Subject: Weeding robot for our sugar beet trials

Hello,

We are a research group working on weeding without herbicide. We need a self-driving, four-wheeled robot that straddles one row of sugar beet, finds and follows it by itself, and hoes the soil on both sides. Our technicians will build and maintain five a year for our own experiments. Parts and shop work should stay near €35,000 a robot. We will keep moving and adding sensors, with hand tools.

Our rows are 500 mm apart and the plants up to 200 mm tall. Please hoe to within 60 mm of the row's centre line, and outward past the middle of the gap, at least 15 mm deep everywhere. We expect about 400 N of draft. Stones standing 80 mm out of the ground are common; the tool should ride over them. Raised, it should clear the ground by 100 mm. Holes of 50 mm must not leave a wheel in the air.

It should hoe for eight hours at 0.3 m/s on one charge, and travel at 3 km/h between plots. Our headlands are narrow, so at the row's end it must move straight sideways to the next row.

Anyone standing at any corner must be able to stop it. Stopped or without power, it must hold on a 25 % slope. If it dies in the field, we must be able to lift the tool and tow the robot away.

It works in dust and showers and is rinsed with a hose. Keep the supply under 60 V, so that our own people may work on it. One person changes batteries, so no pack over 25 kg.

For our trailer it may be 2.6 m long, 1.1 m wide and 1.25 m high with the tool raised, and weigh 280 kg.

Kind regards

## Design

## What the field asks

I estimate 225 kg and size the structure for 250 kg: 613 N a wheel, doubled to 1,230 N for bumps. Rolling resistance on loose soil is about 0.13 × 250 × 9.81 = 320 N. With 400 N of draft the wheels must pull 720 N.

The worst case for the tool is a stone that stops the robot while the wheels give their peak thrust.

## One row beneath, and a step sideways

| Choice | Taken | Rejected, and why |
|---|---|---|
| Steering | all four wheels, ±180° | skid steering can't move sideways and tears up soil; two steered wheels need a wide headland |
| Drive | geared hub motors | a central motor needs shafts or chains through four steering axes |
| Tool place | behind | under the belly it competes with the batteries; the trailer leaves room behind |
| Frame | bolted slotted profile | a welded frame costs a jig and gives sensors no free mounting places |

The track is 500 mm, so the tyres run midway between rows. The wheelbase is 1,130 mm. At the height of the battery boxes a turning fork sweeps 221 mm around its axis, so the boxes between the wheels must end before 344 mm from the middle. The knobs on their covers end at 330.

Four 40 mm rails carry the steering units. A doubled wheel load, 270 mm beyond the cross beam, gives 332 N m on two rails. At about 6,000 mm³ of section modulus each, that is 28 MPa.

## Turning a wheel that stands still

The steering axis passes through the tyre's centre. Scrubbing a 112 mm wide contact under the doubled load takes about ⅔ × 0.8 × 1,230 N × 0.056 m = 37 N m. The motor and 139:1 gearhead give 0.42 × 139 × 0.7 = 41 N m lasting, and 75 at peak. At peak the 5 mm key sees 75 / 0.007 = 10.7 kN on 23 × 2 mm, or 233 MPa.

A side force of 490 N at the ground makes 340 N m at the bearings, which a gearhead shouldn't carry. Two taper roller bearings 32006, with middles 73 mm apart, take about 5 kN each. The hollow 30/20 mm steel shaft sees 321 N m / 2,127 mm³ = 151 MPa, about 330 at its shoulder's fillet; quenched and tempered 42CrMo4 yields at 650.

The hub cable must survive half a turn either way. A hanging loop would catch on the fork, so 1.8 m of cable lies as a spiral in a covered pan on the fork crown.

## Keeping four wheels down

A rigid frame would lift a wheel over a 50 mm hole. Each wheel therefore trails on two arms, with one 140 N/mm damper on the outer arm. Levers of 70 and 158 mm make that 27 N/mm at the wheel. The hole spreads as 12.5 mm over each corner and changes a wheel's load by 340 N of its 613.

The price is in the outer fork leg, which alone takes the damper's moment: 1,230 × 0.158 = 194 N m on a 25 mm square bar, or 75 MPa. As-welded 6061 holds about 110, but each such bump adds 37, above such welds' usual fatigue limit: their life must be worked out, and the leg thickened if it falls short.

The four motors pull 4 × 54 / 0.23 = 940 N lasting and 1,560 N at peak. Their spring-applied brakes hold 4 × 40 / 0.23 = 696 N.

## Shares that give way

Two inner shares of 120 mm and two outer ones of 200 mm cover 50 to 350 mm from the row line on each side. They overlap by 20 mm and stand 190 mm apart lengthwise.

Rigid shares would stop at every stone. Each arm instead turns alone on a common 16 mm shaft against a gas spring. An outer one trips at 350 N × 0.385 / 0.44 = 306 N, plus the arm's weight. The spring's end of stroke is the upper stop.

With 75 mm of spring travel an inner point would rise only to 31 mm, too low for an 80 mm stone. The inner springs therefore travel 110 mm and let their arms turn 32°. The point, 471 mm from the shaft, then stands 378 − 471 × sin 37° = 94 mm above the ground. The outer arms' lifting bar lies 430 mm behind the shaft; at 380 the rising inner shanks would strike it.

Slotted profile is an open section and twists too far under a side push, so the arms' beams and posts are solid 30 mm bar. The shanks are 450 HB steel: I estimate 930 MPa at a dead stop against a yield of 1,200, still to be tested.

## One hinge for lift and depth

A parallelogram would keep the shares' pitch constant but doubles the pivots. One cross hinge is cheaper; the pitch then changes with depth. A jib and link let 140 mm of actuator stroke swing the tool through 47°, a mean lever of 171 mm. With the arms level, holding the shares down against 940 N takes about 940 × 440 / 171 = 2,420 N of the rated 3,500; the tool's weight helps. A dead stop takes 4,010 N; the self-locking screw holds 6,000. Ultrasonic sensors ahead of the outer shares guide the depth.

## Eight hours in two boxes

Hoeing takes 720 N × 0.3 m/s = 216 W, or 290 W at 75 % efficiency. Brakes, lights and electronics add 180 W. Eight hours need 3,760 Wh; two 48 V, 40 Ah packs hold 3,840. A single pack would weigh 40 kg, so there are two of 20 kg, each in a drawer that runs out 250 mm, clear of the body.

## Made five times a year

No mould or die pays at this volume, so the shapes start from bar, profile, plate, sheet or a printer.

| Pieces | Material | Process and what it asks |
|---|---|---|
| Frame | 6063-T6 profile | sawn square, drilled, tapped in the core |
| Housings, motor mounts | 6061-T6 | turned, two setups |
| Steering shafts | 42CrMo4 | turned, keyway broached |
| Fork crowns and legs, swing arms | 6061-T6 | milled flat from plate, welded |
| Hoe arms' beams and posts | 6061-T6 | sawn bar, drilled, grooved |
| Shanks, shares | 450 HB steel | laser cut; shanks bent at a wide radius, shares ground |
| Shell | 5052-H32, mostly 2 mm | laser cut, bent; single curves only |
| Windows | polycarbonate, 1.5 mm | cut, formed |
| Stepped conical corners | yellow ASA | printed |

Hub wheels, steering drives, dampers, gas springs, actuator, slides and the electronics except the control board are bought.

## Building and mending it

The frame comes first, then the steering units and forks, built aside. The hoe is assembled on its shaft on the bench and slides into two struts. Drawers, deck and harness follow, then lights, shell and roof. Each wheel has its own plug. Hand releases open the brakes, a crank socket lifts the tool, and eye bolts take a tow rope.

## Check against the brief

| Target | Verdict |
|---|---|
| Finds and follows the row | to be tested: one camera looks ahead, one down at the soil |
| 400 N of draft | met by the motors: 940 N of lasting pull against 720; the soil's grip is to be tested |
| 60 mm from row, past mid-gap | met: 50 mm, out to 350 |
| 15 mm deep | met on level ground: wings about 22 mm while pulling; uneven ground to be tested |
| Plants 200 mm | met: 226 mm free over the row line with the tool at its lowest |
| Stones 80 mm | met on paper: inner points rise to 94 mm, outer 99; to be tested |
| Raised clearance 100 mm | met: 114 mm at the inner points |
| Holes 50 mm | met on paper at even wheel loads; to be tested |
| 8 h | not shown: the 2 % in hand on paper must also feed steering and lift and cover ageing; packs of 45 Ah, about 22.5 kg, would give 15 %; to be tested |
| 3 km/h; sideways | met: 1.08 m/s; wheels turn 90° |
| Hold on 25 % | met: 29 % at 250 kg |
| Stop at every corner | met at the body: four buttons, red on yellow corners; black on dark grey would be hard to find in a hurry. Missed behind the raised tool, which ends 0.95 m from them: it needs buttons too |
| Tow, lift by hand | met with the wheels straight; turning them back by hand through the gearheads is to be tested |
| Dust, rain, hose | to be tested; doors have no gaskets, so units are sealed singly; the steering motors, only IP54, need hoods |
| Under 60 V; 25 kg pack | met: charger 58 V; 20 kg |
| Size | met: about 2,396 × 988 × 1,118 mm of 2,600 × 1,100 × 1,250 |
| 280 kg | estimated 225; to be weighed |
| €35,000 | not costed; stock profile, flat sheet, printed corners and bought wheels serve it; parts and shop hours must be priced before release |
| Movable sensors | met: open grooves |

Weak spots are the short inner arms, whose points clear an 80 mm stone by only 14 mm, the battery margin, the welded outer fork legs and the tops of the hoe posts. There a dead stop puts 1,560 N × 0.425 m = 663 N m on one M8 screw and a cast bracket. The screw yields at 16.5 kN, which 15 mm from the post's edge holds about 250 N m; the rest would overload the bracket's M6 screw. Plates on both sides of beam and post must take it, which is to be tested. So is the 16 mm hoe shaft, which carries the outer arms 85 mm outside the struts: 1,560 N × 85 mm / 402 mm³ is 330 MPa from the thrust alone. Annealed 420 steel yields near 345, so it must be hardened and tempered, or 20 mm thick. The inner springs' screw ends stand 78 mm from the row line, 163 mm up, and will brush leaves; the screws must be turned round, heads to the row.

design.py (build123d, millimetres) builds the pieces and their assembly, and ends with product, the parts list, where each made piece names the folder of its shop programs. Its other words: bodies: what moves as one, the first standing still; joins: how the copies of a body hold; joints: a tree, each at 0 in the pose drawn; stops: copies that meet at the end of a range; loops: pins that close a linkage; rolls: how it runs on the floor; springs: their two ends; cables: drawn only; order: each copy with the way it comes from, and how far; show: about six seconds of the product at work; along: threaded on before the wire is fixed; slings: cloth or cord fast to two bodies; digs: goes into the ground; yearly: how many are made in a year; spec: the ratings, loads, sizes and flows of such a product; drives: what moves each axis; tools: tool points with their payload; tolerances: datums, sizes and fits that matter, by piece. Part 1 of 4:

FILE: design.py
"""A four-wheel-steered field robot that hoes sugar beet. It drives toward -y; the origin lies on the ground amid the wheels."""

from contextlib import contextmanager
from functools import cache
from math import acos, atan2, cos, degrees, hypot, radians, sin, sqrt, tan

from build123d import *


# Running gear. Pairs are (y, z): y from the steering axis, z above the ground.
TRACK, WHEELBASE = 500, 1130
TYRE_R, TYRE_W, RIM_R, KNOBS, KNOB_H = 230, 112, 127, 40, 8  # tyre 4.00-10
AXLE_D, AXLE_FLATS, AXLE_SLOT = 14, 10, 20  # hub axle M14 x 1.5 with flats
LEG, LEG_X, CHEEK_T = 25, 108, 5
CROWN_Z, CROWN_W, CROWN_D = 623, 60, 96
SHOULDER_Y, KNEE, SHIN_Z = -60, (-158, 500), 322
TIE_ROD, TIE_ROD_D, TIE_ROD_L, TIE_X, LEG_TIE_Y = (-173, 498), 18, 252, 45, -40
PIVOT, CLEVIS_W, CLEVIS_H, CLEVIS_PLATE_T = (-158, 290), 28, 66, 3
ARM_T, ARM_NOSE, TORQUE_SCREW, TORQUE_T = 22, (-198, 308), 34, 6
BOW_D, BOW_ANGLE, BOW_R, BOW_TOP_R, BOW_RUN = 14, 32, 45, 70, 32
BOW_HALF = (BOW_R + BOW_TOP_R) * sin(radians(BOW_ANGLE)) + BOW_RUN * cos(radians(BOW_ANGLE))
DAMPER_TOP, DAMPER_L, BUMP, DROOP = (-88, 478), 200, 20, 15
DAMPER_FOOT = (DAMPER_TOP[0], DAMPER_TOP[1] - DAMPER_L)
COIL_D, COIL_WIRE, COIL_TURNS, COIL_SEATS, HELPER_H = 42, 9.5, 8, (-44, -162), 6  # 140 N/mm: 180 N of pull at the wheel draw the damper out by 6 of its 15
RELEASE_D, RELEASE_L = 4, 120  # the hub brake's hand release
PIN_D, PIN_HOLE, BUSH_D, BUSH_FLANGE = 10, 10.2, 12, 1  # shoulder screws ISO 7379 in flanged polymer bushes, which are sold oversize for an H7 hole and drawn as pressed in

# Steering unit, z above the ground
FLANGE_D, FLANGE_T, FLANGE_PCD, SPIGOT_D, SPIGOT_H = 90, 12, 70, 40, 4
BEARING_BORE, BEARING_D, BEARING_W, BEARING_CUP = 30, 55, 17, 13  # taper roller bearing 32006
LOWER_BEARING_Z, UPPER_BEARING_Z = 664, 720  # the backs of the outer rings
CUP_SEAT = BEARING_D - 0.04  # P7
SEAL_BORE, SEAL_D, SEAL_W, SEAL_Z = 40, 62, 7, 638  # shaft seal DIN 3760 AS
WEAR_SLEEVE_T, WEAR_SLEEVE_L, WEAR_SLEEVE_Z, NIPPLE_Z, NIPPLE_TAP, NIPPLE_DRILL = 0.25, 9, 636.5, 682, 8, 21  # grease nipple DIN 71412 A M6
HOUSING_D, HOUSING_Z, HOUSING_TOP, HOUSING_FLANGE_D, HOUSING_FLANGE_T, HOUSING_PCD = 86, 638, 733, 120, 12, 104
REGISTER_D, REGISTER_H, MOUNT_TOP, MOUNT_T, MOUNT_PCD, MOUNT_TAP, MOUNT_DRILL = 64, 3, 763, 6, 75, 13, 16
SHAFT_TOP, SHAFT_HOLLOW, SHAFT_HOLLOW_TOP, THREAD_Z = 755, 20, 716, 737
GEAR_D, GEAR_L, GEAR_PILOT, GEAR_PCD, GEAR_SHAFT_D, GEAR_SHAFT_L, KEY, KEY_L = 62, 104, 40, 52, 14, 39, 5, 28  # gearhead GP 62, key DIN 6885
MOTOR_D, MOTOR_L, ENCODER_H = 50, 108, 20  # motor RE 50
PLATE_T, PLATE_W, PLATE_SCREW_Y, SWITCH_Y, SWITCH_Z, SWITCH_L = 12, 124, 45, 123, 647, 35
PAN_R, PAN_H, PAN_FLOOR, PAN_WALL, PAN_BOSS_D, PAN_SCREW_X = 121, 19, 5, 3, 12, 58  # the cable pan on the fork crown
PAN_NOTCH_W, PLUG_SLOT, LID_Z, LID_T, LID_GAP, LID_NOTCH = 68, (26, 96), 639, 4, 1, (42, 70)  # pairs: width, and how far from the axis it ends
HUB_CABLE_D, HUB_CABLE_BY_LEG, SPIRAL_RS, SPIRAL_TURNS, SPIRAL_LEAD = 9, (15, -17), (112, 53), 3.5, 15
WHEEL_PLUG_D, WHEEL_PLUG_L, WHEEL_PLUG_Z = 20, 60, 390

# Frame of slot-8 profile
BEAM, POST, SLOT, CORE_D, TAP_DEPTH = 40, 30, 8.2, 6.8, 26
GROOVE = {BEAM: (4.5, 20, 12.2), POST: (2.1, 16.5, 9)}  # lip, width and depth of the groove
SINK_D = 15
WASHERS = {4: (4.3, 12, 1), 8: (8.4, 24, 2)}  # ISO 7093, under heads and nuts on a groove's lips and on the windows
CLINCH_HOLE, PILOT = 5.4, 2.8  # for clinch nuts M4 and tapping screws 3.5
POWER_GLAND, SIGNAL_GLAND, GLAND_PLAY = 25, 16, 0.3  # threads of the split cable glands
RAIL_Z, INNER_X, OUTER_X, INNER_END, OUTER_END = 690, 165, 335, 700, 627
CROSS_Y, CROSS_Z, POST_X, END_Y = 295, RAIL_Z - BEAM, 445, INNER_END - BEAM / 2
CAGE_Z, POST_TOP, SIDE_RAIL_Z, CAGE_RAIL_Z, RUNG_ZS = 375, 988, 675, 420, (390, 580)
DECK_Z, DECK_T, DECK_W, DECK_L, DECK_SCREW_Y = RAIL_Z + BEAM / 2, 4, 856, 668, 220
PLATE_Z = RAIL_Z - BEAM / 2 - PLATE_T
BROW_POST_X, EYE_BOLT_L = 70, 60

# Shell
SKIN, HALF_W, CORNER_X, CORNER_Y, CORNER_R = 2, 462, 222, 555, 240
HALF_L = CORNER_Y + CORNER_R
ROOF_Z, EAVE_Z, DOOR_TOP, BROW_Z, SILL_Z, NOTCH_Z, SKIRT_Z, BOX_Z = 1115, 1020, 955, 935, 715, 668, 630, 362
ROOF_R, ROOF_FLANGE_Z, ROOF_SCREW, SEAM = 92, 971, (470, 982), 1
SLOPE = degrees(atan2(ROOF_Z - EAVE_Z, CORNER_R - ROOF_R))
FACET_L = hypot(ROOF_Z - EAVE_Z, CORNER_R - ROOF_R)
FACET_MID = FACET_L / 2 - SEAM
FACET_SCREWS, RIB_XS, RIB_T, RIB_FEET, RIB_PAIR, RIB_SCREW_Z = (FACET_MID - 69, FACET_MID + 69), (-110, 0, 110), 24, (722, 760), 6, 1002
EAVE_SCREW_Z, EAVE_ANGLES, BROW_SCREW_Z, BROW_ANGLES, BROW_SCREW_XS = 1011, (14, 45, 76), 944, (26, 58), (70, 212)
BATTEN_W, BATTEN_H, BATTEN_FOOT = 20, 12, (160, -5)
TERRACES, CORNER_WALL, CORNER_FOOT_R, CORNER_SCREWS, BUTTON_ANGLE, BUTTON_S, BUTTON_PANEL = 14, 14, 208, (18, 72), 38, 56, 9
TAIL_EDGE = ((328, SKIRT_Z), (340, SILL_Z), (376, 825), (420, 912), (476, 972), (CORNER_Y - 2, EAVE_Z))
WINDOW_EDGE = ((375, SILL_Z), (411, 772), (468, 830), (540, 878), (612, 914), (700, BROW_Z))
CREASE_Y, CHIN_Y, CHIN_ANGLE, CHIN_R, NOTCH_X, NOTCH_RUN, REAR_GAP_X = 400, 778, 22, 140, 205, 50, 198
CHIN_X = HALF_W - (CHIN_Y - CREASE_Y) * tan(radians(CHIN_ANGLE))
SILL_T, SILL_Y, SILL_HOLE, SILL_SCREW_Y, TAB_W, TAB_ZS, TAIL_SCREW_Y, CHIN_SCREWS, FRONT_TAB_X, REAR_TAB_X = 3, 335, 90, 400, 16, (695, 655), 368, (24, 305), 88, 206
LEDGE_SCREW_Z, LEDGE_RUNS, LEDGE_XS = 703, (105, 250), (58, 178)  # the small screws along the lower bands' top edge
PANE_T, PANE_GAP, BEAD_H, BEAD_W = 1.5, 0.3, 2, 6
PANE_FRONT, PANE_WING, PANE_R, PANE_SIDE_R, PANE_END = (772, 788), (572, 644), 230, 100, (346, 436)  # pairs: at the sill, at the brow
PANE_SCREWS = ((404, 800), (472, 905))
LOUVRES, LOUVRE_Z, LOUVRE_PITCH, LOUVRE_GAP, MULLION = 14, 752, 11.5, 6, 8
BROW_W, LIGHT_ZS, LIGHT_L = 135, (795, 865), 520
BOX_Y, BOX_X, BOX_SCREW_Y, BOX_SCREW_Z, KNOB_XS = 312, 292, 150, 605, (388, 310)
STRIP_SCREW_Z, HINGE_Y, HINGE_X, HINGE_D, HINGE_L, LATCH_Y, LATCH_Z, PANEL_HOLE = 972, 255, 466, 8, 70, 245, 930, 22.3
DOME_D, DOME_H, DOME_HOLE = 120, 48, 16.5
DOOR_OPEN, STAY_STUD, STAY_Z, STAY_D = 100, (266, 880), 960, 2  # the doors' stays

# Batteries and electronics
BATTERY, BATTERY_X, BATTERY_FEET, HANDLE_Y = (185, 480, 210), 332, (60, 248), 140
TRAY_T, TRAY_Z, TRAY_X, TRAY_SCREW_Z = 4, 410, 184, 392
SLIDE_L, SLIDE_H, SLIDE_T, SLIDE_WEB, SLIDE_BAR, SLIDE_X = 250, 45, 12.7, 1.5, (24, 5.7), 323  # telescopic slides; the bar is their innermost rail
SLIDE_SCREWS, SLIDE_TRAY_SCREWS, SLIDE_STOP = (-90, 0, 90), (-110, 110), (2, 4, 14)  # a stop's length, its width, and its place off the middle
PROBE_TOP, PROBE_ANGLE, PROBE_L, PROBE_SCREWS, PROBE_PITCH, PROBE_PLATE_T = (-73, 393), 29, 252, (15, 45), 44, 4
CAMERA, CAMERA_DROP, CAMERA_SCREW_X, CAMERA_PLATE_T = (90, 25, 25), 42, 22.5, 3
EAR, EAR_T = 8, 4
SOCKET_DS, SOCKET_H, SOCKET_PITCH = (22, 15), 20, 32  # power and signal plugs differ in size
MODULES = {  # size along x, y, z; places on the deck, with each screw beside a rail or over its groove; power and signal sockets
    "Computer": ((200, 150, 66), [(0, -200)], (1, 4)),
    "Steering controller": ((90, 83, 24), [(x, y) for y in (-205, 205) for x in (250, -250)], (2, 4)),
    "Wheel controller": ((90, 110, 26), [(x, y) for y in (-85, 85) for x in (255, -255)], (2, 4)),
    "Lift controller": ((60, 100, 26), [(160, 227)], (2, 3)),
    "Main switch": ((70, 130, 40), [(375, -130)], (4, 0)),
    "Safety relay": ((86, 130, 50), [(360, 130)], (0, 7)),
    "Charge socket": ((60, 120, 40), [(-370, -130)], (2, 1)),
    "Contactor": ((56, 60, 58), [(-39, 50), (39, 50)], (2, 1)),
    "Fuse block": ((184, 110, 36), [(-104, -50), (104, -50)], (12, 0)),
    "Converter 24 V": ((74, 74, 32), [(-125, 55)], (2, 0)),
    "Converter 12 V": ((74, 74, 32), [(125, 55)], (2, 0)),
    "Radio receiver": ((70, 90, 30), [(-375, 130)], (0, 3)),
    "Inertial sensor": ((36, 36, 22), [(-142, -200)], (0, 1))}
CASE, CASE_AT, CASE_WALL, CASE_CORNER, CASE_SCREW, CASE_EAR_Y, ENTRY_Z, ENTRY_T = (222, 146, 68), (0, 215), 4, 22, (102, 64), 45, 52, 15  # the control box
BOARD, BOARD_HOLES, STANDOFF = (180, 120, 1.6), (170, 110), 10
BOARD_PLUGS = {  # x, y on the board; the diameter of the lead
    "supply": (-68, 49, 6), "brakes": (-18, 49, 5), "rear light": (36, 49, 5), "front light": (53, 49, 5), "lamp": (70, 49, 5),
    "safety relay": (-66, -49, 7), "radio": (-32, -49, 5), "left sensor": (16, -49, 5), "right sensor": (40, -49, 5), "bus": (66, -49, 5)}
TERMINAL, TERMINAL_Y, TERMINAL_TOP, BATTERY_GLAND_X = (24, 22, 36), 30, 180, 392
CAMERA_GLAND, LAMP_GLAND = (122, -248), (122, -160)

# Hoe. Pairs are (along, above) from the hoe's shaft, with the beams level.
HOE_SHAFT, HOE_LIFT, HOE_SINK, SHAFT_D, SHAFT_BUSH_D, SHAFT_BUSH_L = (925, 378), 35, -12, 16, 18, 17  # raised as drawn; it works level, and sinks further to follow the ground
STRUT_ANGLE, STRUT_H, STRUT_WALL, STRUT_START, STRUT_TOP_Z, STRUT_BOLTS, STRUT_PINS, FOOT_BOLTS = 30, 60, 3, 45, 706, (265, 320), (240, 345), (62, 92)
FOOT_W, FOOT_H = BEAM - 2 * STRUT_WALL - 0.4, STRUT_H - 2 * STRUT_WALL - 0.4
STRUT_CHEEK_T, REAR_BEAM_YS, CHEEK_BOLT_Y, CHEEK_PINS, SPRING_PIN = 6, (END_Y - BEAM, END_Y), 560, (535, 660), (8, 50)
SLEEVE_D, SLEEVE_LS, SLEEVE_PRESS = 22, {"Arm": 74, "Centre": 141}, 0.04  # the sleeves spread each beam's two bushes
BEAM_NOSE, CENTRE_END, PAD_X, PAD_BOLT_X, FOOT_BORE, SPACER_D, SPACER_WALL, SHAFT_TAP, SHAFT_DRILL = 30, 455, 48, 35, SHAFT_D + 0.03, 25, 4, 18, 22
CAP_HOLE, GUSSET_TAP, SHANK_TAP, POST_TAP, SENSOR_AT = 7, 14, 18, 23, 120
FLUTE_W, FLUTE_DEPTH, FLUTE_START = 6, 2, 25  # the grooves along the arms' beams and posts
ARMS = {"Outer": (250, 548, 480, 430), "Inner": (110, 358, 290, 240)}  # x; the beam's end, its post and its lifting bar, along
LIFT_BARS = {"Outer": 300, "Inner": 160}  # half lengths
SHAFT_HALF = ARMS["Outer"][0] + SLEEVE_LS["Arm"] / 2 + BUSH_FLANGE + 0.5
HOE_POST_L, ANCHOR_L, GUSSET, GUIDE, BRACKET_T, BRACKET_W = 230, 220, 50, 28, 4, 28
SHANK_T, SHANK_TOP, SHANK_SCREWS, SHANK_HEEL, SHANK_TOE, SHARE_PITCH, SHARE_T, SHARE_BOLTS = 10, -70, (-95, -160, -225), -408, 86, 10, 6, (42, 74)
SHARES = {"Outer": (200, 160), "Inner": (120, 160)}  # width, length
SHARE_BEVEL, SHARE_LAND, SHARE_SINK = 25, 0.4, 13.5
SPRING_D, SPRING_ROD, SPRING_LEAD, EYE_W, EYE_BUSH_L = 28, 10, 40, 12, 31  # gas traction springs
SPRING_BODY, SPRING_TRAVEL, SPRING_Z = {"Outer": 200, "Inner": 166}, {"Outer": 145, "Inner": 110}, {"Outer": -250, "Inner": -215}
GUIDE_GAP = 2
JIB_PIVOT, JIB_L, JIB_RAM, JIB_ROOT_W, JIB_ROOT_L, JIB_ROOT_BOLTS = (815, 715), 235, 180, 35, 90, (37, 72)  # the pivot is (y, z)
LINK_L, LINK_AT, LINK_T, LINK_BUSH_D, RAM_AT, LUG_RISE, LUG_BOLTS = 392, 286, 3, 14, 45, 30, 17
RAM_SHUT, RAM_STROKE = 255, 150  # the hoe takes it from 259 to 399
RAM_MOTOR_W, RAM_MOTOR_L, RAM_MOTOR_Y = 52, 100, -47

CLEAR, SINKS = {3: 3.4, 4: 4.5, 5: 5.5, 6: 6.6, 8: 9}, {5: 11.3}
BOTTOM, TOP = (Align.CENTER, Align.CENTER, Align.MIN), (Align.CENTER, Align.CENTER, Align.MAX)
SIDES = (1, -1)


# ---------------------------------------------------------------- sketches and cutters that several pieces share

def turned(point, angle):
    c, s = cos(radians(angle)), sin(radians(angle))
    return point[0] * c - point[1] * s, point[0] * s + point[1] * c


def outline(*corners):
    """A polygon of (u, v) or (u, v, radius) corners."""
    with BuildSketch() as sketch:
        Polygon(*[c[:2] for c in corners], align=None)
        for u, v, radius in (c for c in corners if len(c) == 3):
            fillet(sketch.vertices().sort_by_distance((u, v, 0))[0], radius)
    face = sketch.face()
    return face if face.normal_at().Z > 0 else -face


def pad(length, width, radius):
    return outline(*[(a * length / 2, b * width / 2, radius) for a, b in ((-1, -1), (1, -1), (1, 1), (-1, 1))])


def strip(points, thickness, radius):
    """The section of a bent sheet: its outer face runs through the points, the metal lies to their left, bends have that inside radius."""
    ways = [(Vector(b) - Vector(a)).normalized() for a, b in zip(points, points[1:])]
    lefts = [Vector(-w.Y, w.X) for w in (ways[0], *ways, ways[-1])]
    inner = [Vector(p) + (a + b) * (thickness / (1 + a.dot(b))) for p, a, b in zip(points, lefts, lefts[1:])]
    last = len(points) - 1
    return outline(*[(*p, radius + thickness) if 0 < k < last else p for k, p in enumerate(points)],
                   *[(p.X, p.Y, radius) if 0 < k < last else (p.X, p.Y) for k, p in enumerate(inner)][::-1])


def on(point, normal, along=None):
    """A place at the point, with z along the normal and x along the other direction."""
    return Plane(point, x_dir=along, z_dir=normal).location


def across(y, z, x=0):
    return on((x, y, z), (1, 0, 0), (0, 1, 0))


def through(place, d, length=200):
    return place * Solid.make_cylinder(d / 2, length, Plane.XY.offset(-length / 2))


def blind(place, d, depth):
    return place * Solid.make_cylinder(d / 2, depth, Plane.XY.offset(-depth))


def tapped(place, d, core, depth, deep):
    """A blind thread, with the tap drill's hole and point under it."""
    with BuildPart() as hole:
        with BuildSketch(Plane.XZ):
            Polygon((0, 0), (0, -deep - 0.3 * core), (core / 2, -deep), (core / 2, -depth), (d / 2, -depth), (d / 2, 0), align=None)
        revolve(axis=Axis.Z)
    return place * hole.part


def drilled(place, d, depth):
    """A blind hole with the drill's point."""
    return place * revolved((0, 0), (0, -depth - 0.3 * d), (d / 2, -depth), (d / 2, 0))


def countersunk(place, d, depth):
    """A clearance hole for a screw ISO 10642 whose head lies flush."""
    head, r = SINKS[d] / 2, CLEAR[d] / 2
    return place * revolved((0, 0), (0, -depth), (r, -depth), (r, r - head), (head, 0))


def circle_of(pcd, count, start=45):
    return [turned((pcd / 2, 0), start + 360 * k / count) for k in range(count)]


def revolved(*corners):
    with BuildPart() as body:
        with BuildSketch(Plane.XZ):
            add(outline(*corners))
        revolve(axis=Axis.Z)
    return body.part


def flat(face, thickness, holes=()):
    """A flat piece on z = 0; holes are (u, v, d)."""
    with BuildPart() as plate:
        with BuildSketch():
            add(face)
            for u, v, d in holes:
                with Locations((u, v)):
                    Circle(d / 2, mode=Mode.SUBTRACT)
        extrude(amount=thickness)
    return plate.part


# ---------------------------------------------------------------- frame

@cache
def profile_section(size):
    lip, width, depth = GROOVE[size]
    half, web = size / 2, size / 20
    with BuildSketch() as section:
        RectangleRounded(size, size, size / 15)
        with PolarLocations(0, 4):
            side = [(half, SLOT / 2), (half - lip, SLOT / 2), (half - lip, width / 2), (width / 2 + web, width / 2), (half - depth, half - depth - web)]
            add(outline(*side, *[(u, -v) for u, v in side[::-1]]), mode=Mode.SUBTRACT)
        Circle(CORE_D / 2, mode=Mode.SUBTRACT)
        if size == BEAM:
            with GridLocations(30.4, 30.4, 2, 2):
                RectangleRounded(5, 5, 1, mode=Mode.SUBTRACT)
    return section.sketch


def profile(size, start, end, taps="", x_holes=(), y_holes=(), sunk=()):
    """Slot-8 profile along z. taps: "s" and "e" for M8 in the core at its start and end; holes are (z, d); sunk: z of screw heads let into the +x face."""
    with BuildPart() as bar:
        with BuildSketch(Plane.XY.offset(start)):
            add(profile_section(size))
        extrude(amount=end - start)
        cutters = [blind(on((0, 0, z), (0, 0, way)), 8, TAP_DEPTH) for key, z, way in (("s", start, -1), ("e", end, 1)) if key in taps]
        cutters += [through(on((0, 0, z), (1, 0, 0)), d) for z, d in x_holes] + [through(on((0, 0, z), (0, 1, 0)), d) for z, d in y_holes]
        cutters += [blind(on((size / 2, 0, z), (1, 0, 0)), SINK_D, GROOVE[size][2]) for z in sunk]
        for cutter in cutters:
            add(cutter, mode=Mode.SUBTRACT)
    return bar.part


def make_inner_rail():
    cheeks = [(y, CLEAR[8]) for y in (CHEEK_BOLT_Y, *REAR_BEAM_YS)] + [(y, SPRING_PIN[0]) for y in CHEEK_PINS]
    return profile(BEAM, -INNER_END, INNER_END, x_holes=[(s * CROSS_Y, CLEAR[8]) for s in SIDES], y_holes=[(-END_Y, CLEAR[8]), *cheeks])


def make_outer_rail():
    return profile(BEAM, -OUTER_END, OUTER_END, x_holes=[(s * CROSS_Y, CLEAR[8]) for s in SIDES])


def make_cross_beam():
    return profile(BEAM, POST / 2 - POST_X, POST_X - POST / 2, "se", x_holes=[(s * x, CLEAR[8]) for s in SIDES for x in (INNER_X, OUTER_X)])


def make_end_beam():
    return profile(BEAM, BEAM / 2 - INNER_X, INNER_X - BEAM / 2, "se", x_holes=[(s * BROW_POST_X, CLEAR[8]) for s in SIDES])


def make_rear_beam():
    half = INNER_X - BEAM / 2 - STRUT_CHEEK_T
    return profile(BEAM, -half, half, "se", x_holes=[(s * BROW_POST_X, CLEAR[8]) for s in SIDES], y_holes=[(0, CLEAR[8])])


def make_corner_post():
    joints = [z - CAGE_Z for z in (*RUNG_ZS, CROSS_Z)]
    return profile(POST, 0, POST_TOP - CAGE_Z, x_holes=[(z, CLEAR[8]) for z in joints], y_holes=[(SIDE_RAIL_Z - CAGE_Z, CLEAR[8])], sunk=joints)


def make_cage_post():
    return profile(POST, 0, CROSS_Z - BEAM / 2 - CAGE_Z, "e", x_holes=[(z - CAGE_Z, CLEAR[8]) for z in RUNG_ZS], y_holes=[(CAGE_RAIL_Z - CAGE_Z, CLEAR[8])])


def make_cage_rung():
    return profile(POST, 0, POST_X - INNER_X - POST, "se")


def make_side_rail():
    return profile(POST, POST / 2 - CROSS_Y, CROSS_Y - POST / 2, "se")


def make_brow_post():
    return profile(POST, 0, BROW_Z - DECK_Z - SILL_T, "se")


def make_probe_arm():
    return profile(POST, 0, PROBE_L, "e")


def probe_point(s):
    return PROBE_TOP[0] - s * sin(radians(PROBE_ANGLE)), PROBE_TOP[1] - s * cos(radians(PROBE_ANGLE))


def make_probe_plate():
    """In (y, z) about the probe arm's top; it hangs the arm from the cage's rail."""
    rail = [(s * PROBE_PITCH / 2, CAGE_RAIL_Z - PROBE_TOP[1]) for s in SIDES]
    arm = [less(probe_point(s), PROBE_TOP) for s in PROBE_SCREWS]
    (y, z), (u, v) = rail[0], arm[1]
    face = outline((-y - 10, z + 10, 5), (u - 12, v - 10, 5), (u + 10, v - 10, 5), (y + 10, z - 10, 5), (y + 10, z + 10, 5))
    return flat(face, PROBE_PLATE_T, [(*p, CLEAR[5]) for p in rail + arm])


TRAY_HALF = CROSS_Y - POST / 2 - SLIDE_T


def make_battery_tray():
    # Its top lies on z = 0; x and y are the robot's. Its side flanges are screwed to the slides, and the battery cover to its outer flange
    outer, drop, corner = HALF_W - SKIN, BOX_Z + 2 - TRAY_Z, 3 * TRAY_T
    with BuildPart() as tray:
        extrude(Plane.XZ * strip([(outer, drop), (outer, 0), (TRAY_X, 0), (TRAY_X, drop)], TRAY_T, TRAY_T), amount=TRAY_HALF - corner, both=True)
        extrude(Plane.YZ.offset(TRAY_X + corner) * strip([(TRAY_HALF, drop), (TRAY_HALF, 0), (-TRAY_HALF, 0), (-TRAY_HALF, drop)], TRAY_T, TRAY_T), amount=outer - TRAY_X - 2 * corner)
        add([through(across(s * BOX_SCREW_Y, TRAY_SCREW_Z - TRAY_Z, outer), CLINCH_HOLE, 20) for s in SIDES], mode=Mode.SUBTRACT)
        add([through(on((SLIDE_X + x, 0, RUNG_ZS[0] - TRAY_Z), (0, 1, 0)), CLEAR[5], 2 * CROSS_Y) for x in SLIDE_TRAY_SCREWS], mode=Mode.SUBTRACT)
        add([through(Pos(BATTERY_X + a * BATTERY_FEET[0], b * BATTERY_FEET[1]), CLEAR[6], 20) for a in SIDES for b in SIDES], mode=Mode.SUBTRACT)
    return tray.part


def module_screws(name):
    (length, _, _), places, _ = MODULES[name]
    return [(x + s * (length / 2 + EAR / 2 + 1), y) for x, y in places for s in SIDES]


BOARD_SCREWS = [(0, 0)] + [(a * BOARD_HOLES[0] / 2, b * BOARD_HOLES[1] / 2) for a in (-1, 0, 1) for b in SIDES]
CASE_EARS = [(a * (CASE[0] / 2 + EAR / 2 + 1), b * CASE_EAR_Y) for a in SIDES for b in SIDES]
DECK_SCREWS = [p for name in MODULES for p in module_screws(name)] + [(CASE_AT[0] + x, CASE_AT[1] + y) for x, y in CASE_EARS]
DECK_GLANDS = [(*p, SIGNAL_GLAND) for p in (CAMERA_GLAND, LAMP_GLAND)] + [(a * BATTERY_GLAND_X, b * TERMINAL_Y, POWER_GLAND) for a in SIDES for b in SIDES]


def make_deck():
    # Carries the electronics, each in its sealed case, and spreads their heat. Water that gets past the doors drains down the gaps at its sides
    holes = [(a * OUTER_X, b * DECK_SCREW_Y, CLEAR[6]) for a in SIDES for b in SIDES] + [(x, y, 4) for x, y in DECK_SCREWS]
    holes += [(x, y, d + GLAND_PLAY) for x, y, d in DECK_GLANDS] + [(a * x, b * CROSS_Y, WASHERS[8][1] + 2) for a in SIDES for b in SIDES for x in (INNER_X, OUTER_X)]
    return flat(pad(DECK_W, DECK_L, 4), DECK_T, holes)


def make_camera_plate():
    face = outline((-65, 15, 4), (-65, -CAMERA_DROP - 16, 4), (65, -CAMERA_DROP - 16, 4), (65, 15, 4))
    return flat(face, CAMERA_PLATE_T, [(s * 2 * CAMERA_SCREW_X, 0, CLEAR[6]) for s in SIDES] + [(s * CAMERA_SCREW_X, -CAMERA_DROP, CLEAR[4]) for s in SIDES])


# ---------------------------------------------------------------- steering unit

PLATE_SCREWS = [(a * (OUTER_X - INNER_X) / 2, b * PLATE_SCREW_Y) for a in SIDES for b in SIDES]
NIPPLE_SEAT = on((0, -HOUSING_D / 2, NIPPLE_Z - PLATE_Z), (0, -1, 0))


def make_steering_plate():
    x, y, nose = (OUTER_X - INNER_X + BEAM) / 2, PLATE_W / 2, SWITCH_Y + 16
    face = outline((-x, -y, 8), (x, -y, 8), (x, y, 8), (44, y, 12), (16, nose, 12), (-16, nose, 12), (-44, y, 12), (-x, y, 8))
    return flat(face, PLATE_T, [(0, 0, HOUSING_D + 0.2), (0, SWITCH_Y, 12.5)] + [(u, v, CLEAR[6]) for u, v in PLATE_SCREWS + circle_of(HOUSING_PCD, 4)])


def make_bearing_housing():
    """z = 0 is the face that bears under the steering plate."""
    r, cup, seal, flange = HOUSING_D / 2, CUP_SEAT / 2, SEAL_D / 2, HOUSING_FLANGE_D / 2
    foot, top, lower, upper = (z - PLATE_Z for z in (HOUSING_Z, HOUSING_TOP, LOWER_BEARING_Z, UPPER_BEARING_Z))
    with BuildPart() as housing:
        add(revolved((seal + 1, foot), (r - 1, foot), (r, foot + 1), (r, -HOUSING_FLANGE_T), (flange - 1, -HOUSING_FLANGE_T), (flange, 1 - HOUSING_FLANGE_T), (flange, -1), (flange - 1, 0), (r, 0),
                     (r, top - 1), (r - 1, top), (REGISTER_D / 2 - 0.02, top), (REGISTER_D / 2 - 0.02, top + REGISTER_H - 0.5), (REGISTER_D / 2 - 0.5, top + REGISTER_H), (cup + 1, top + REGISTER_H), (cup, top + REGISTER_H - 1),
                     (cup, upper), (cup - 3, upper), (cup - 3, lower), (cup, lower), (cup, foot + SEAL_W + 2), (cup + 1, foot + SEAL_W + 1), (seal, foot + SEAL_W + 1), (seal, foot + 1)))
        add([through(Pos(x, y), d, 2 * HOUSING_FLANGE_T) for d, start in ((6, 45), (5, 0)) for x, y in circle_of(HOUSING_PCD, 4, start)], mode=Mode.SUBTRACT)  # for the plate, and for the pan's lid
        add(tapped(NIPPLE_SEAT, 6, 5, NIPPLE_TAP, NIPPLE_DRILL), mode=Mode.SUBTRACT)  # grease goes in between the bearings
        add([tapped(Pos(x, y, top), 5, 4.2, MOUNT_TAP, MOUNT_DRILL) for x, y in circle_of(MOUNT_PCD, 4, 0)], mode=Mode.SUBTRACT)
    return housing.part


def make_motor_mount():
    r, bore, pilot, top = HOUSING_D / 2, REGISTER_D / 2, GEAR_PILOT / 2 + 0.02, MOUNT_TOP - HOUSING_TOP
    with BuildPart() as mount:
        add(revolved((bore + 0.5, 0), (r - 1, 0), (r, 1), (r, top - 0.5), (r - 0.5, top), (pilot + 0.5, top), (pilot, top - 0.5), (pilot, top - MOUNT_T), (bore, top - MOUNT_T), (bore, 0.5)))
        add([through(Pos(x, y), CLEAR[5]) for x, y in circle_of(MOUNT_PCD, 4, 0) + circle_of(GEAR_PCD, 4)], mode=Mode.SUBTRACT)
    return mount.part


def make_steering_shaft():
    """z = 0 is the face that the fork crown is screwed to. The top carries M30 x 1.5 for the lock nut."""
    seat, seal, flange, spigot, hollow, bore = BEARING_BORE / 2, SEAL_BORE / 2, FLANGE_D / 2, SPIGOT_D / 2 - 0.02, SHAFT_HOLLOW / 2, GEAR_SHAFT_D / 2 + 0.01
    shoulder, top, step, thread = (z - CROWN_Z for z in (LOWER_BEARING_Z - BEARING_W, SHAFT_TOP, SHAFT_HOLLOW_TOP, THREAD_Z))
    with BuildPart() as shaft:
        add(revolved((hollow, -SPIGOT_H), (spigot - 0.5, -SPIGOT_H), (spigot, 0.5 - SPIGOT_H), (spigot, 0), (flange - 0.5, 0), (flange, 0.5), (flange, FLANGE_T - 0.5), (flange - 0.5, FLANGE_T), (seal, FLANGE_T, 1.2),
                     (seal, shoulder - 1.5), (seal - 0.6, shoulder), (seat, shoulder, 0.8), (seat, thread - 3), (seat - 1.1, thread - 3), (seat - 1.1, thread), (seat, thread), (seat, top - 1.2), (seat - 1.2, top),
                     (bore + 0.5, top), (bore, top - 0.5), (bore, step + 0.6 * (hollow - bore)), (hollow, step)))
        with Locations((bore + 2.3, 0, top)):
            Box(bore, KEY, top - step, align=(Align.MAX, Align.CENTER, Align.MAX), mode=Mode.SUBTRACT)
        add([through(Pos(x, y), 8, 2 * FLANGE_T) for x, y in circle_of(FLANGE_PCD, 6, 0)], mode=Mode.SUBTRACT)
    return shaft.part


# ---------------------------------------------------------------- fork and swing frame; flat pieces are drawn in (y, z) about their main hole

def less(a, b):
    return a[0] - b[0], a[1] - b[1]


def make_fork_crown():
    x, y, r = LEG_X - LEG / 2, CROWN_W / 2, CROWN_D / 2
    half = [(-x, -y), (-r - 8, -y, 12), (-r + 16, -r, 12), (r - 16, -r, 12), (r + 8, -y, 12), (x, -y)]
    face = outline(*half, *[(-u, -v, *radius) for u, v, *radius in half])
    return flat(face, LEG, [(0, 0, SPIGOT_D)] + [(s * PAN_SCREW_X, 0, 5) for s in SIDES] + [(u, v, CLEAR[8]) for u, v in circle_of(FLANGE_PCD, 6, 0)])


PAN_TURN = 45  # it lies so on the printer's bed


def make_cable_pan():
    # Turns with the fork. The hub cable lies in it like a clock spring, above all that swings, and leaves through the notch; its plugs pass the slot. The bosses carry the zero switch's two targets
    notch, turn = SPIRAL_RS[1] + HUB_CABLE_D / 2 + 1.5, Rot(0, 0, PAN_TURN)
    with BuildPart() as pan:
        with BuildSketch():
            Circle(PAN_R)
            SlotCenterToCenter(2 * SWITCH_Y, PAN_BOSS_D, rotation=90 + PAN_TURN)
        extrude(amount=PAN_H)
        add([blind(Pos(0, 0, PAN_H), 2 * (PAN_R - PAN_WALL), PAN_H - PAN_FLOOR), through(Location(), FLANGE_D + 0.6)], mode=Mode.SUBTRACT)
        for width, reach in ((PAN_NOTCH_W, notch), PLUG_SLOT):
            extrude(turn * Pos(0, reach / 2) * pad(width, reach, 6), amount=PAN_FLOOR, mode=Mode.SUBTRACT)
        add([countersunk(turn * Pos(s * PAN_SCREW_X, 0, PAN_FLOOR), 5, 10) for s in SIDES] + [through(turn * Pos(0, s * SWITCH_Y), CLEAR[6]) for s in SIDES], mode=Mode.SUBTRACT)
        add([through(Pos(x, y), 6) for x, y in circle_of(2 * PAN_R - 16, 6, PAN_TURN + 30)], mode=Mode.SUBTRACT)  # drains
        with Locations(*[turn * Pos(s * LEG_X, LEG_TIE_Y) for s in SIDES]):
            Box(LEG + 8, 8, 2, align=BOTTOM, mode=Mode.SUBTRACT)  # room for the leg's cable tie
    return pan.part


def make_pan_lid():
    # Stands still under the housing's flange, within the pan's wall and 2 above the cable, so that no turn climbs out or over the next.
    # At half a turn its notch lies over the pan's slot: a new lead is dropped through both, and wound in by turning the fork
    r, bore, hub, top = PAN_R - PAN_WALL - LID_GAP, HOUSING_D / 2 + 0.2, HOUSING_FLANGE_D / 2, PLATE_Z - HOUSING_FLANGE_T - LID_Z
    with BuildPart() as lid:
        add(revolved((bore, 0), (r - 1, 0), (r, 1), (r, LID_T), (hub + top - LID_T, LID_T), (hub, top), (bore + 0.5, top), (bore, top - 0.5)))
        extrude(Pos(0, -LID_NOTCH[1] - r / 2) * pad(LID_NOTCH[0], r, 8), amount=top, mode=Mode.SUBTRACT)
        add([countersunk(on((x, y, 0), (0, 0, -1)), 5, 10) for x, y in circle_of(HOUSING_PCD, 4, 0)], mode=Mode.SUBTRACT)
    return lid.part


def make_fork_leg():
    """About the knee."""
    h, (y, z), back, foot = LEG / 2, less((SHOULDER_Y, CROWN_Z - LEG / 2), KNEE), CROWN_W / 2 + 6 - KNEE[0], SHIN_Z - KNEE[1]
    rise = atan2(z, y)
    shoulder, knee = h * tan(rise / 2), h * tan(radians(45) - rise / 2)
    face = outline((-h, foot), (h, foot), (h, -knee, 12), (y + shoulder, z - h, 12), (back, z - h, 2), (back, z + h, 2), (y - shoulder, z + h, 30), (-h, knee))
    return flat(face, LEG, [(*less(TIE_ROD, KNEE), TIE_ROD_D + 0.2)])


def make_knee_cheek():
    (y, z) = less(KNEE, DAMPER_TOP)
    return flat(outline((y + 2, z - 52, 3), (16, -14, 13), (16, 12, 13), (y + 36, z + 38, 3), (y + 2, z - 1, 3)), CHEEK_T, [(0, 0, PIN_HOLE)])


def make_clevis_cheek():
    h = CLEVIS_W / 2
    return flat(outline((-h, -h, h - 1), (h, -h, h - 1), (h - 4, CLEVIS_H, 3), (4 - h, CLEVIS_H, 3)), CHEEK_T, [(0, 0, PIN_HOLE)])


def make_clevis_plate():
    """Covers the joint of leg and clevis cheeks in front; it stands on the leg's foot."""
    half, high = LEG / 2 + CHEEK_T, PIVOT[1] + CLEVIS_H - SHIN_Z
    return flat(outline((-half, 0, 1), (half, 0, 1), (half, high, 6), (-half, high, 6)), CLEVIS_PLATE_T)


def make_tie_rod():
    with BuildPart() as rod:
        Cylinder(TIE_ROD_D / 2, TIE_ROD_L)
    return rod.part


def make_swing_arm():
    """About the axle, whose slot opens downward."""
    pivot, nose, lug = (less(p, (0, TYRE_R)) for p in (PIVOT, ARM_NOSE, DAMPER_FOOT))
    with BuildSketch() as side:
        add(outline((nose[0] - 12, nose[1] + 13, 11), (nose[0] - 12, nose[1] - 12, 11), (pivot[0] - 12, pivot[1] - 16, 20), (lug[0] - 20, -10, 25), (24, -24, 14), (24, 24, 20),
                    (lug[0] + 42, 24, 25), (lug[0] + 10, lug[1] + 14, 14), (pivot[0] + 10, pivot[1] + 17, 20)))
        with Locations((0, -AXLE_SLOT)):
            SlotCenterToCenter(2 * AXLE_SLOT + AXLE_D - 5, AXLE_FLATS + 0.2, rotation=90, mode=Mode.SUBTRACT)
    return flat(side.sketch, ARM_T, [(*pivot, BUSH_D), (*nose, BOW_D + 0.25), (*lug, BUSH_D), (-TORQUE_SCREW, 0, 6)])


def make_bowed_rod():
    """Along x; it bows toward +y round the tread."""
    half = LEG_X + ARM_T / 2
    with BuildPart() as rod:
        with BuildLine():
            part = Line((-half, 0), (-BOW_HALF, 0))
            for turn, radius in ((BOW_ANGLE, BOW_R), (-2 * BOW_ANGLE, BOW_TOP_R), (BOW_ANGLE, BOW_R)):
                part = JernArc(part @ 1, part % 1, radius, turn)
                part = Line(part @ 1, part @ 1 + (part % 1) * (BOW_RUN if abs((part % 1).Y) > 0.01 else half - BOW_HALF))
        with BuildSketch(Plane.YZ.offset(-half)):
            Circle(BOW_D / 2)
        sweep()
    return rod.part


def make_torque_plate():
    # Takes the hub motor's torque off the aluminium arm
    with BuildSketch() as seat:
        Circle(AXLE_D / 2 + 0.15)
        Rectangle(AXLE_FLATS + 0.2, 2 * AXLE_D, mode=Mode.INTERSECT)
    with BuildSketch() as side:
        add(outline((-TORQUE_SCREW - 10, -9, 8), (17, -19, 15), (17, 19, 15), (-TORQUE_SCREW - 10, 9, 8)))
        add(seat.sketch, mode=Mode.SUBTRACT)
    return flat(side.sketch, TORQUE_T, [(-TORQUE_SCREW, 0, CLEAR[6])])


# ---------------------------------------------------------------- shell: x and y are the robot's at its rear end, z = 0 is each piece's lower edge or top face

def make_roof():
    x, inner, drop = CORNER_X + ROOF_R, HALF_W - SKIN, ROOF_FLANGE_Z - ROOF_Z
    eave = (x - inner) * tan(radians(SLOPE))
    with BuildPart() as roof:
        extrude(Plane.XZ * strip([(inner, drop), (inner, eave), (x, 0), (-x, 0), (-inner, eave), (-inner, drop)], SKIN, SKIN), amount=CORNER_Y - SEAM / 2, both=True)
        with BuildSketch():
            RectangleRounded(2 * (x - 3), 2 * (CORNER_Y + ROOF_R - 1), ROOF_R - 2)
        extrude(amount=-SKIN)
        add([through(across(s * ROOF_SCREW[0], ROOF_SCREW[1] - ROOF_Z), CLINCH_HOLE, 1000) for s in SIDES], mode=Mode.SUBTRACT)
        with Locations(*[(0, s * CROSS_Y, POST_TOP + SEAM - ROOF_Z) for s in SIDES]):
            Box(2 * HALF_W, POST + 4 * SEAM, POST, align=TOP, mode=Mode.SUBTRACT)  # for the corner posts
    return roof.part


FACET = on((0, CORNER_Y + ROOF_R, ROOF_Z), (0, sin(radians(SLOPE)), cos(radians(SLOPE))), (1, 0, 0))  # on the end facet's face, y down its slope


def make_ridge_seal():
    # Sealant in the seam between roof and end facet; z = 0 is the roof's top
    edge = [(p.Y, p.Z - ROOF_Z) for p in ((FACET * Pos(0, SEAM, -depth)).position for depth in (SKIN, 0))]
    with BuildPart() as bead:
        extrude(Plane.YZ * outline((CORNER_Y + ROOF_R - SEAM, 0), (CORNER_Y + ROOF_R - SEAM, -SKIN), *edge), amount=CORNER_X - SEAM, both=True)
    return bead.part


def make_eave_seal():
    # Sealant that leads the roof's water over the upper strip's edge; z = 0 is that edge
    radius, inner = 2 * SKIN, HALF_W - SKIN
    centre = inner - radius, SKIN * tan(radians(SLOPE)) - radius * tan(radians(45 - SLOPE / 2))  # of the roof's bend
    top = Vector(centre) + Vector(turned((radius + 1, 0), 90 - SLOPE))
    with BuildPart() as bead:
        with BuildSketch(Plane.XZ):
            add(outline((centre[0] - centre[1] * tan(radians(SLOPE)), 0), (HALF_W, 0), (HALF_W, 1), (top.X, top.Y)))
            with Locations(centre):
                Circle(radius, mode=Mode.SUBTRACT)
        extrude(amount=CORNER_Y - 8, both=True)
    return bead.part


def make_front_facet():
    """About its middle."""
    return flat(Rectangle(2 * CORNER_X - SEAM, 2 * (FACET_MID - SEAM)), SKIN, [(x, s - FACET_MID, CLEAR[4]) for x in RIB_XS for s in FACET_SCREWS])


def make_rear_facet():
    """One of its two halves, which meet in a seam under the dome."""
    x = CORNER_X - SEAM / 2
    face = outline((-x, SEAM / 2), (x, SEAM / 2), (x, FACET_MID - SEAM), (-x, FACET_MID - SEAM))
    return flat(face, SKIN, [(0, 0, DOME_HOLE)] + [(x, FACET_SCREWS[1] - FACET_MID, CLEAR[4]) for x in RIB_XS])


def make_facet_seal():
    # Sealant in that seam, from the dome's stud outward
    with BuildPart() as bead:
        with Locations((DOME_HOLE / 2, 0, 0)):
            Box(CORNER_X - SEAM - DOME_HOLE / 2, SEAM, SKIN, align=(Align.MIN, Align.CENTER, Align.MIN))
    return bead.part


def make_facet_rib():
    # Stands on the brow plate and carries end facet and upper band; z = 0 is its foot
    def under(s, depth):
        p = (FACET * Pos(0, s, -depth)).position
        return p.Y, p.Z - foot
    foot, front = BROW_Z + SILL_T, HALF_L - SKIN
    back, notch = front - BATTEN_W - 0.5, BATTEN_H + 0.5
    face = outline((RIB_FEET[0] - 14, 0, 2), (back, 0), (back, notch), (front, notch), (front, EAVE_Z - 4 - foot), under(FACET_L - 6, SKIN), under(FACET_MID + 26, SKIN),
                   (*under(FACET_MID + 26, 32), 4), (*under(FACET_MID - 26, 32), 4), under(FACET_MID - 26, SKIN), (*under(4, SKIN), 3), (*under(4, 26), 3), (*under(FACET_MID - 20, 58), 10))
    with BuildPart() as rib:
        extrude(Plane.YZ * face, amount=RIB_T / 2, both=True)
        pilots = [Pos(0, 0, -foot) * FACET * Pos(0, s, -SKIN) for s in FACET_SCREWS] + [on((0, y, 0), (0, 0, -1)) for y in RIB_FEET] + [on((s * RIB_PAIR, front, RIB_SCREW_Z - foot), (0, 1, 0)) for s in SIDES]
        add([blind(place, PILOT, 14) for place in pilots], mode=Mode.SUBTRACT)
    return rib.part


def make_brow_batten():
    # Along x on the brow plate; the upper band's lower edge is screwed to it
    with BuildPart() as batten:
        Box(2 * (CORNER_X - SEAM), BATTEN_W, BATTEN_H)
        add([through(on((s * x, 0, 0), (0, 1, 0)), PILOT) for s in SIDES for x in BROW_SCREW_XS] + [through(Pos(s * BATTEN_FOOT[0], BATTEN_FOOT[1]), PILOT) for s in SIDES], mode=Mode.SUBTRACT)
    return batten.part


def button_seat(angle):
    """On a corner facet's boss, about the corner's centre at the height of the brow plate's top."""
    return Rot(0, 0, angle - 90) * Pos(0, -CORNER_Y, -BROW_Z - SILL_T) * FACET * Pos(0, BUTTON_S, 1)


def corner_screws(right):
    """The upper band's screws round a corner, on its outer face."""
    rows = [(a, EAVE_SCREW_Z) for a in EAVE_ANGLES] + [(90 - a if right else a, BROW_SCREW_Z) for a in BROW_ANGLES]
    return [Rot(0, 0, a) * on((CORNER_R, 0, z), (1, 0, 0)) for a, z in rows]


def corner_facet(button_angle):
    foot, r = BROW_Z + SILL_T, CORNER_R - SKIN
    low, high = EAVE_Z - foot, ROOF_Z - SKIN - foot
    tread, rise = (r - ROOF_R) / TERRACES, (high - low) / TERRACES
    terraces = [(r - tread * (k + n), low + rise * m) for k in range(TERRACES) for n, m in ((0.5, k), (0.5, k + 1))]
    section = outline((CORNER_FOOT_R - 10, 0), (r, 0), (r, low), *terraces, (ROOF_R - 16, high), (ROOF_R - 16, high - 4), (ROOF_R - 6, high - 7), (r - CORNER_WALL, low - 1), (r - CORNER_WALL, 16), (CORNER_FOOT_R - 10, 16))
    with BuildPart() as corner:
        revolve(Plane.XZ * section, axis=Axis.Z, revolution_arc=90)
        seat = button_seat(button_angle)
        add(blind(seat, 40, BUTTON_PANEL))
        add([blind(seat * Pos(0, 0, 10), 40, 10), blind(seat * Pos(0, 0, -BUTTON_PANEL), 36, 10), through(seat, PANEL_HOLE, 40)], mode=Mode.SUBTRACT)
        add([blind(Rot(0, 0, angle) * on((CORNER_FOOT_R, 0, 0), (0, 0, -1)), PILOT, 13) for angle in CORNER_SCREWS], mode=Mode.SUBTRACT)
        add([blind(Pos(0, 0, -foot) * place, PILOT, 14) for place in corner_screws(button_angle > 45)], mode=Mode.SUBTRACT)
    return corner.part


def make_corner_facet_left():
    return corner_facet(BUTTON_ANGLE)


def make_corner_facet_right():
    return corner_facet(90 - BUTTON_ANGLE)


CORNERS = (("Corner facet left", Pos(CORNER_X, CORNER_Y), BUTTON_ANGLE), ("Corner facet right", Pos(-CORNER_X, CORNER_Y) * Rot(0, 0, 90), 90 - BUTTON_ANGLE))
BATTEN_Y = HALF_L - SKIN - BATTEN_W / 2
BROW_FEET = [(s * (CORNER_X + u), CORNER_Y + v) for s in SIDES for u, v in (turned((CORNER_FOOT_R, 0), a) for a in CORNER_SCREWS)]
BROW_FEET += [(x, y) for x in RIB_XS for y in RIB_FEET] + [(s * BATTEN_FOOT[0], BATTEN_Y + BATTEN_FOOT[1]) for s in SIDES]
BAND_SCREWS = [on((x + s * RIB_PAIR, HALF_L, RIB_SCREW_Z), (0, 1, 0)) for x in RIB_XS for s in SIDES] + [on((s * x, HALF_L, BROW_SCREW_Z), (0, 1, 0)) for s in SIDES for x in BROW_SCREW_XS]
BAND_SCREWS += [at * place for _, at, angle in CORNERS for place in corner_screws(angle > 45)]


def make_brow_plate():
    inset = SKIN + 0.3
    with BuildSketch() as plan:
        RectangleRounded(2 * (HALF_W - inset), 2 * (HALF_L - inset), CORNER_R - inset)
        RectangleRounded(2 * (HALF_W - BROW_W), 2 * (HALF_L - BROW_W), CORNER_R - BROW_W, mode=Mode.SUBTRACT)
        split(bisect_by=Plane.XZ.offset(-CORNER_Y - 5), keep=Keep.BOTTOM)
    return flat(plan.sketch, SILL_T, [(s * BROW_POST_X, END_Y, CLEAR[8]) for s in SIDES] + [(x, y, CLEAR[4]) for x, y in BROW_FEET])


def between_tails(gap):
    """The side of the body between the two bands, in (y, z)."""
    with BuildSketch() as side:
        with BuildLine():
            ends = [Spline(*[(s * (y - gap), z) for y, z in TAIL_EDGE]) for s in SIDES]
            Line(ends[0] @ 0, ends[1] @ 0)
            Line(ends[0] @ 1, ends[1] @ 1)
        make_face()
    return side.sketch


def make_upper_band():
    """Wraps one end of the body and sweeps down both sides in a tail."""
    with BuildSketch() as side:
        with BuildLine():
            tail = Spline(*TAIL_EDGE)
            window = Spline(*WINDOW_EDGE, tangents=((0.45, 1), (1, 0.05)))
            Polyline(tail @ 1, (HALF_L + 5, EAVE_Z), (HALF_L + 5, BROW_Z), window @ 1)
            Polyline(window @ 0, (CREASE_Y - SEAM, SILL_Z), (CREASE_Y - SEAM, SKIRT_Z), tail @ 0)
        make_face()
    with BuildPart() as band:
        extrude(strip([(HALF_W, CROSS_Y), (HALF_W, HALF_L), (-HALF_W, HALF_L), (-HALF_W, CROSS_Y)], SKIN, CORNER_R - SKIN), amount=EAVE_Z - SKIRT_Z, dir=(0, 0, 1))
        extrude(Plane.YZ * Pos(0, -SKIRT_Z) * side.sketch, amount=HALF_W + 5, both=True, mode=Mode.INTERSECT)
        add([through(Pos(0, 0, -SKIRT_Z) * place, CLEAR[4], 20) for place in BAND_SCREWS], mode=Mode.SUBTRACT)
        add([through(across(y, z - SKIRT_Z), CLEAR[4], 1000) for y, z in (*PANE_SCREWS, *[(TAIL_SCREW_Y, z) for z in TAB_ZS])], mode=Mode.SUBTRACT)
    return band.part

def chin_tabs(front):
    """Where the sill's tabs lie: a place on the shell's outer face at z = 0, with z outward, and the heights of the screws."""
    tabs = []
    for s in SIDES:
        normal = (s * cos(radians(CHIN_ANGLE)), sin(radians(CHIN_ANGLE)), 0)
        tabs += [((s * HALF_W, TAIL_SCREW_Y), (s, 0, 0), TAB_ZS)]
        tabs += [((s * (HALF_W - run * normal[1]), CREASE_Y + run * abs(normal[0])), normal, TAB_ZS) for run in CHIN_SCREWS]
        tabs += [((s * (HALF_W - run * normal[1]), CREASE_Y + run * abs(normal[0])), normal, (LEDGE_SCREW_Z,)) for run in LEDGE_RUNS]
        tabs += [((s * x, CHIN_Y), (0, 1, 0), (LEDGE_SCREW_Z,)) for x in LEDGE_XS if front]
        tabs += [((s * FRONT_TAB_X, CHIN_Y), (0, 1, 0), TAB_ZS[:1]) if front else ((s * REAR_TAB_X, CHIN_Y), (0, 1, 0), TAB_ZS)]
    return [(on((*point, 0), normal, (0, 0, 1)), heights) for point, normal, heights in tabs]


def lower_band(points, front):
    with BuildPart() as band:
        extrude(strip(points, SKIN, CHIN_R - SKIN), amount=SILL_Z - SKIRT_Z, dir=(0, 0, 1))
        if front:
            notch = outline((-NOTCH_X - NOTCH_RUN, -1), (NOTCH_X + NOTCH_RUN, -1), (NOTCH_X, NOTCH_Z - SKIRT_Z, 30), (-NOTCH_X, NOTCH_Z - SKIRT_Z, 30))
            extrude(Plane.XZ * notch, amount=HALF_L, both=True, mode=Mode.SUBTRACT)
        add([through(place * Pos(z - SKIRT_Z, 0), CLEAR[4], 20) for place, heights in chin_tabs(front) for z in heights], mode=Mode.SUBTRACT)
    return band.part


BAND_X, BAND_Y = HALF_W - SEAM * tan(radians(CHIN_ANGLE)), CREASE_Y + SEAM  # where a lower band starts


def make_front_band():
    return lower_band([(BAND_X, BAND_Y), (CHIN_X, CHIN_Y), (-CHIN_X, CHIN_Y), (-BAND_X, BAND_Y)], True)


def make_rear_band_left():
    return lower_band([(BAND_X, BAND_Y), (CHIN_X, CHIN_Y), (REAR_GAP_X, CHIN_Y)], False)


def make_rear_band_right():
    return lower_band([(-REAR_GAP_X, CHIN_Y), (-CHIN_X, CHIN_Y), (-BAND_X, BAND_Y)], False)


HUB_GLAND, SWITCH_GLAND = (SPIRAL_LEAD, 1 - SPIRAL_RS[0]), (0, SWITCH_Y)  # where cables enter the sill: inward of and behind a steering axis
MIDDLE_GLAND_Y, RAM_GLAND_X, SENSOR_GLAND_X = 590, 24, 72


def sill_glands(front):
    wheels = [(s * (TRACK / 2 - u), WHEELBASE / 2 + (-v if front else v), d) for (u, v), d in ((HUB_GLAND, POWER_GLAND), (SWITCH_GLAND, SIGNAL_GLAND)) for s in SIDES]
    return wheels + [(x, MIDDLE_GLAND_Y, SIGNAL_GLAND) for x in ([0] if front else [s * x for s in SIDES for x in (RAM_GLAND_X, SENSOR_GLAND_X)])]


def sill(front):
    """The floor of one end, with tabs that the bands are screwed to; their reliefs drain the ledge. z = 0 is its underside."""
    inset, root = SKIN + 0.5, SKIN + 2 * SILL_T
    x, y = HALF_W - inset, CHIN_Y - inset
    crease, chin = CREASE_Y - inset * tan(radians(CHIN_ANGLE / 2)), CHIN_X - inset * tan(radians(45 - CHIN_ANGLE / 2))
    face = outline((-x, SILL_Y, 3), (x, SILL_Y, 3), (x, crease), (chin, y, CHIN_R - inset), (-chin, y, CHIN_R - inset), (-x, crease))
    holes = [(s * u, v, d) for s in SIDES for u, v, d in ((TRACK / 2, WHEELBASE / 2, SILL_HOLE), (OUTER_X, SILL_SCREW_Y, CLEAR[6]), (BROW_POST_X, END_Y, CLEAR[8]))] + [(u, v, d + GLAND_PLAY) for u, v, d in sill_glands(front)]
    with BuildPart() as plate:
        add(flat(face, SILL_T, holes))
        for place, heights in chin_tabs(front):
            add(place * Box(20, TAB_W + 2 * SILL_T, root + SILL_T, align=TOP, mode=Mode.PRIVATE), mode=Mode.SUBTRACT)
            section = strip([(-SKIN, heights[-1] - 10 - DECK_Z), (-SKIN, SILL_T), (-root - 2 * SILL_T, SILL_T)], SILL_T, SILL_T)
            extrude(place * Plane.ZX.location * section, amount=TAB_W / 2, both=True)
            add([through(place * Pos(z - DECK_Z, 0), PILOT if z == LEDGE_SCREW_Z else CLINCH_HOLE, 20) for z in heights], mode=Mode.SUBTRACT)
    return plate.part


def make_front_sill():
    return sill(True)


def make_rear_sill():
    return sill(False)


PANE_Z, PANE_H = DECK_Z + SILL_T + BEAD_H, BROW_Z - DECK_Z - SILL_T - 2 * BEAD_H


def light_room(inset, gap):
    """The room behind the window, that far in from its outer face, and by the gap more round the front."""
    def leaning(angle, reach):
        normal = Vector(*turned((PANE_H, 0), angle), reach[0] - reach[1]).normalized()
        return Plane(Vector(*turned((reach[0], 0), angle), 0) - normal * (inset + gap), z_dir=normal)
    with BuildPart() as room:
        with Locations((0, 0, -30)):
            Box(2 * (HALF_W - SKIN - inset), 900, PANE_H + 50, align=(Align.CENTER, Align.MIN, Align.MIN))
        for plane in (leaning(90, PANE_FRONT), leaning(CHIN_ANGLE, PANE_WING), leaning(180 - CHIN_ANGLE, PANE_WING)):
            split(bisect_by=plane, keep=Keep.BOTTOM)
        for near, far, radius in ((CORNER_Y + 100, 900, PANE_R), (100, CORNER_Y + 100, PANE_SIDE_R)):
            fillet([e for e in room.edges() if e.geom_type == GeomType.LINE and e.bounding_box().size.Z > PANE_H and near < e.center().Y < far and e.bounding_box().size.Y > 1 and (radius == PANE_R or abs(e.center().X) > HALF_W - 10)], radius - inset)
    return room.part


def light_sheet(inset, gap):
    with BuildPart() as sheet:
        add(light_room(inset, gap))
        add(light_room(inset + PANE_T, gap), mode=Mode.SUBTRACT)
        extrude(Plane.YZ * outline((PANE_END[0], 0), (900, 0), (900, PANE_H), (PANE_END[1], PANE_H)), amount=500, both=True, mode=Mode.INTERSECT)
        add([through(across(y, z - PANE_Z), CLEAR[5], 1000) for y, z in PANE_SCREWS], mode=Mode.SUBTRACT)
    return sheet.part


def make_window():
    """The smooth, tinted outer pane."""
    return light_sheet(0, 0)


def make_diffuser():
    """Translucent; it spreads the light behind the louvres."""
    return light_sheet(2 * PANE_T, 2 * PANE_GAP)


def glazing_bead(z, start):
    # Elastic adhesive that holds and seals the three sheets along an edge
    with BuildPart() as bead:
        add(light_room(0, 0))
        add(light_room(BEAD_W, 0), mode=Mode.SUBTRACT)
        with Locations((0, start, z)):
            Box(1000, 900, BEAD_H, align=(Align.CENTER, Align.MIN, Align.MIN), mode=Mode.INTERSECT)
    return bead.part


def make_sill_bead():
    return glazing_bead(-BEAD_H, CREASE_Y)


def make_brow_bead():
    return glazing_bead(PANE_H, CORNER_Y + 5)


def make_louvre_mask():
    # The louvres behind the window and their ribs are one slotted sheet
    slots = []
    for k in range(LOUVRES):
        z = LOUVRE_Z + k * LOUVRE_PITCH - PANE_Z
        rib, wing, tip = 138 + 0.32 * z, 442 - 0.05 * z, 314 + 0.3 * z + (k - 4) ** 2  # x of the front rib; the others along the wing
        for x0, x1, near, far in ((MULLION / 2, rib - 3, wing, 900), (rib + 3, HALF_W, wing, 900), (rib, HALF_W, tip, wing - 2 * MULLION)):
            corners = [(x, w / cos(radians(CHIN_ANGLE)) + x * tan(radians(CHIN_ANGLE))) for x, w in ((x0, near), (x1, near), (x1, far), (x0, far))]
            slots += [Solid.extrude(Pos(0, 0, z) * outline(*[(s * x, y) for x, y in corners]), (0, 0, LOUVRE_GAP)) for s in SIDES if far > near + MULLION]
    with BuildPart() as mask:
        add(light_sheet(PANE_T, PANE_GAP))
        add(slots, mode=Mode.SUBTRACT)
    return mask.part
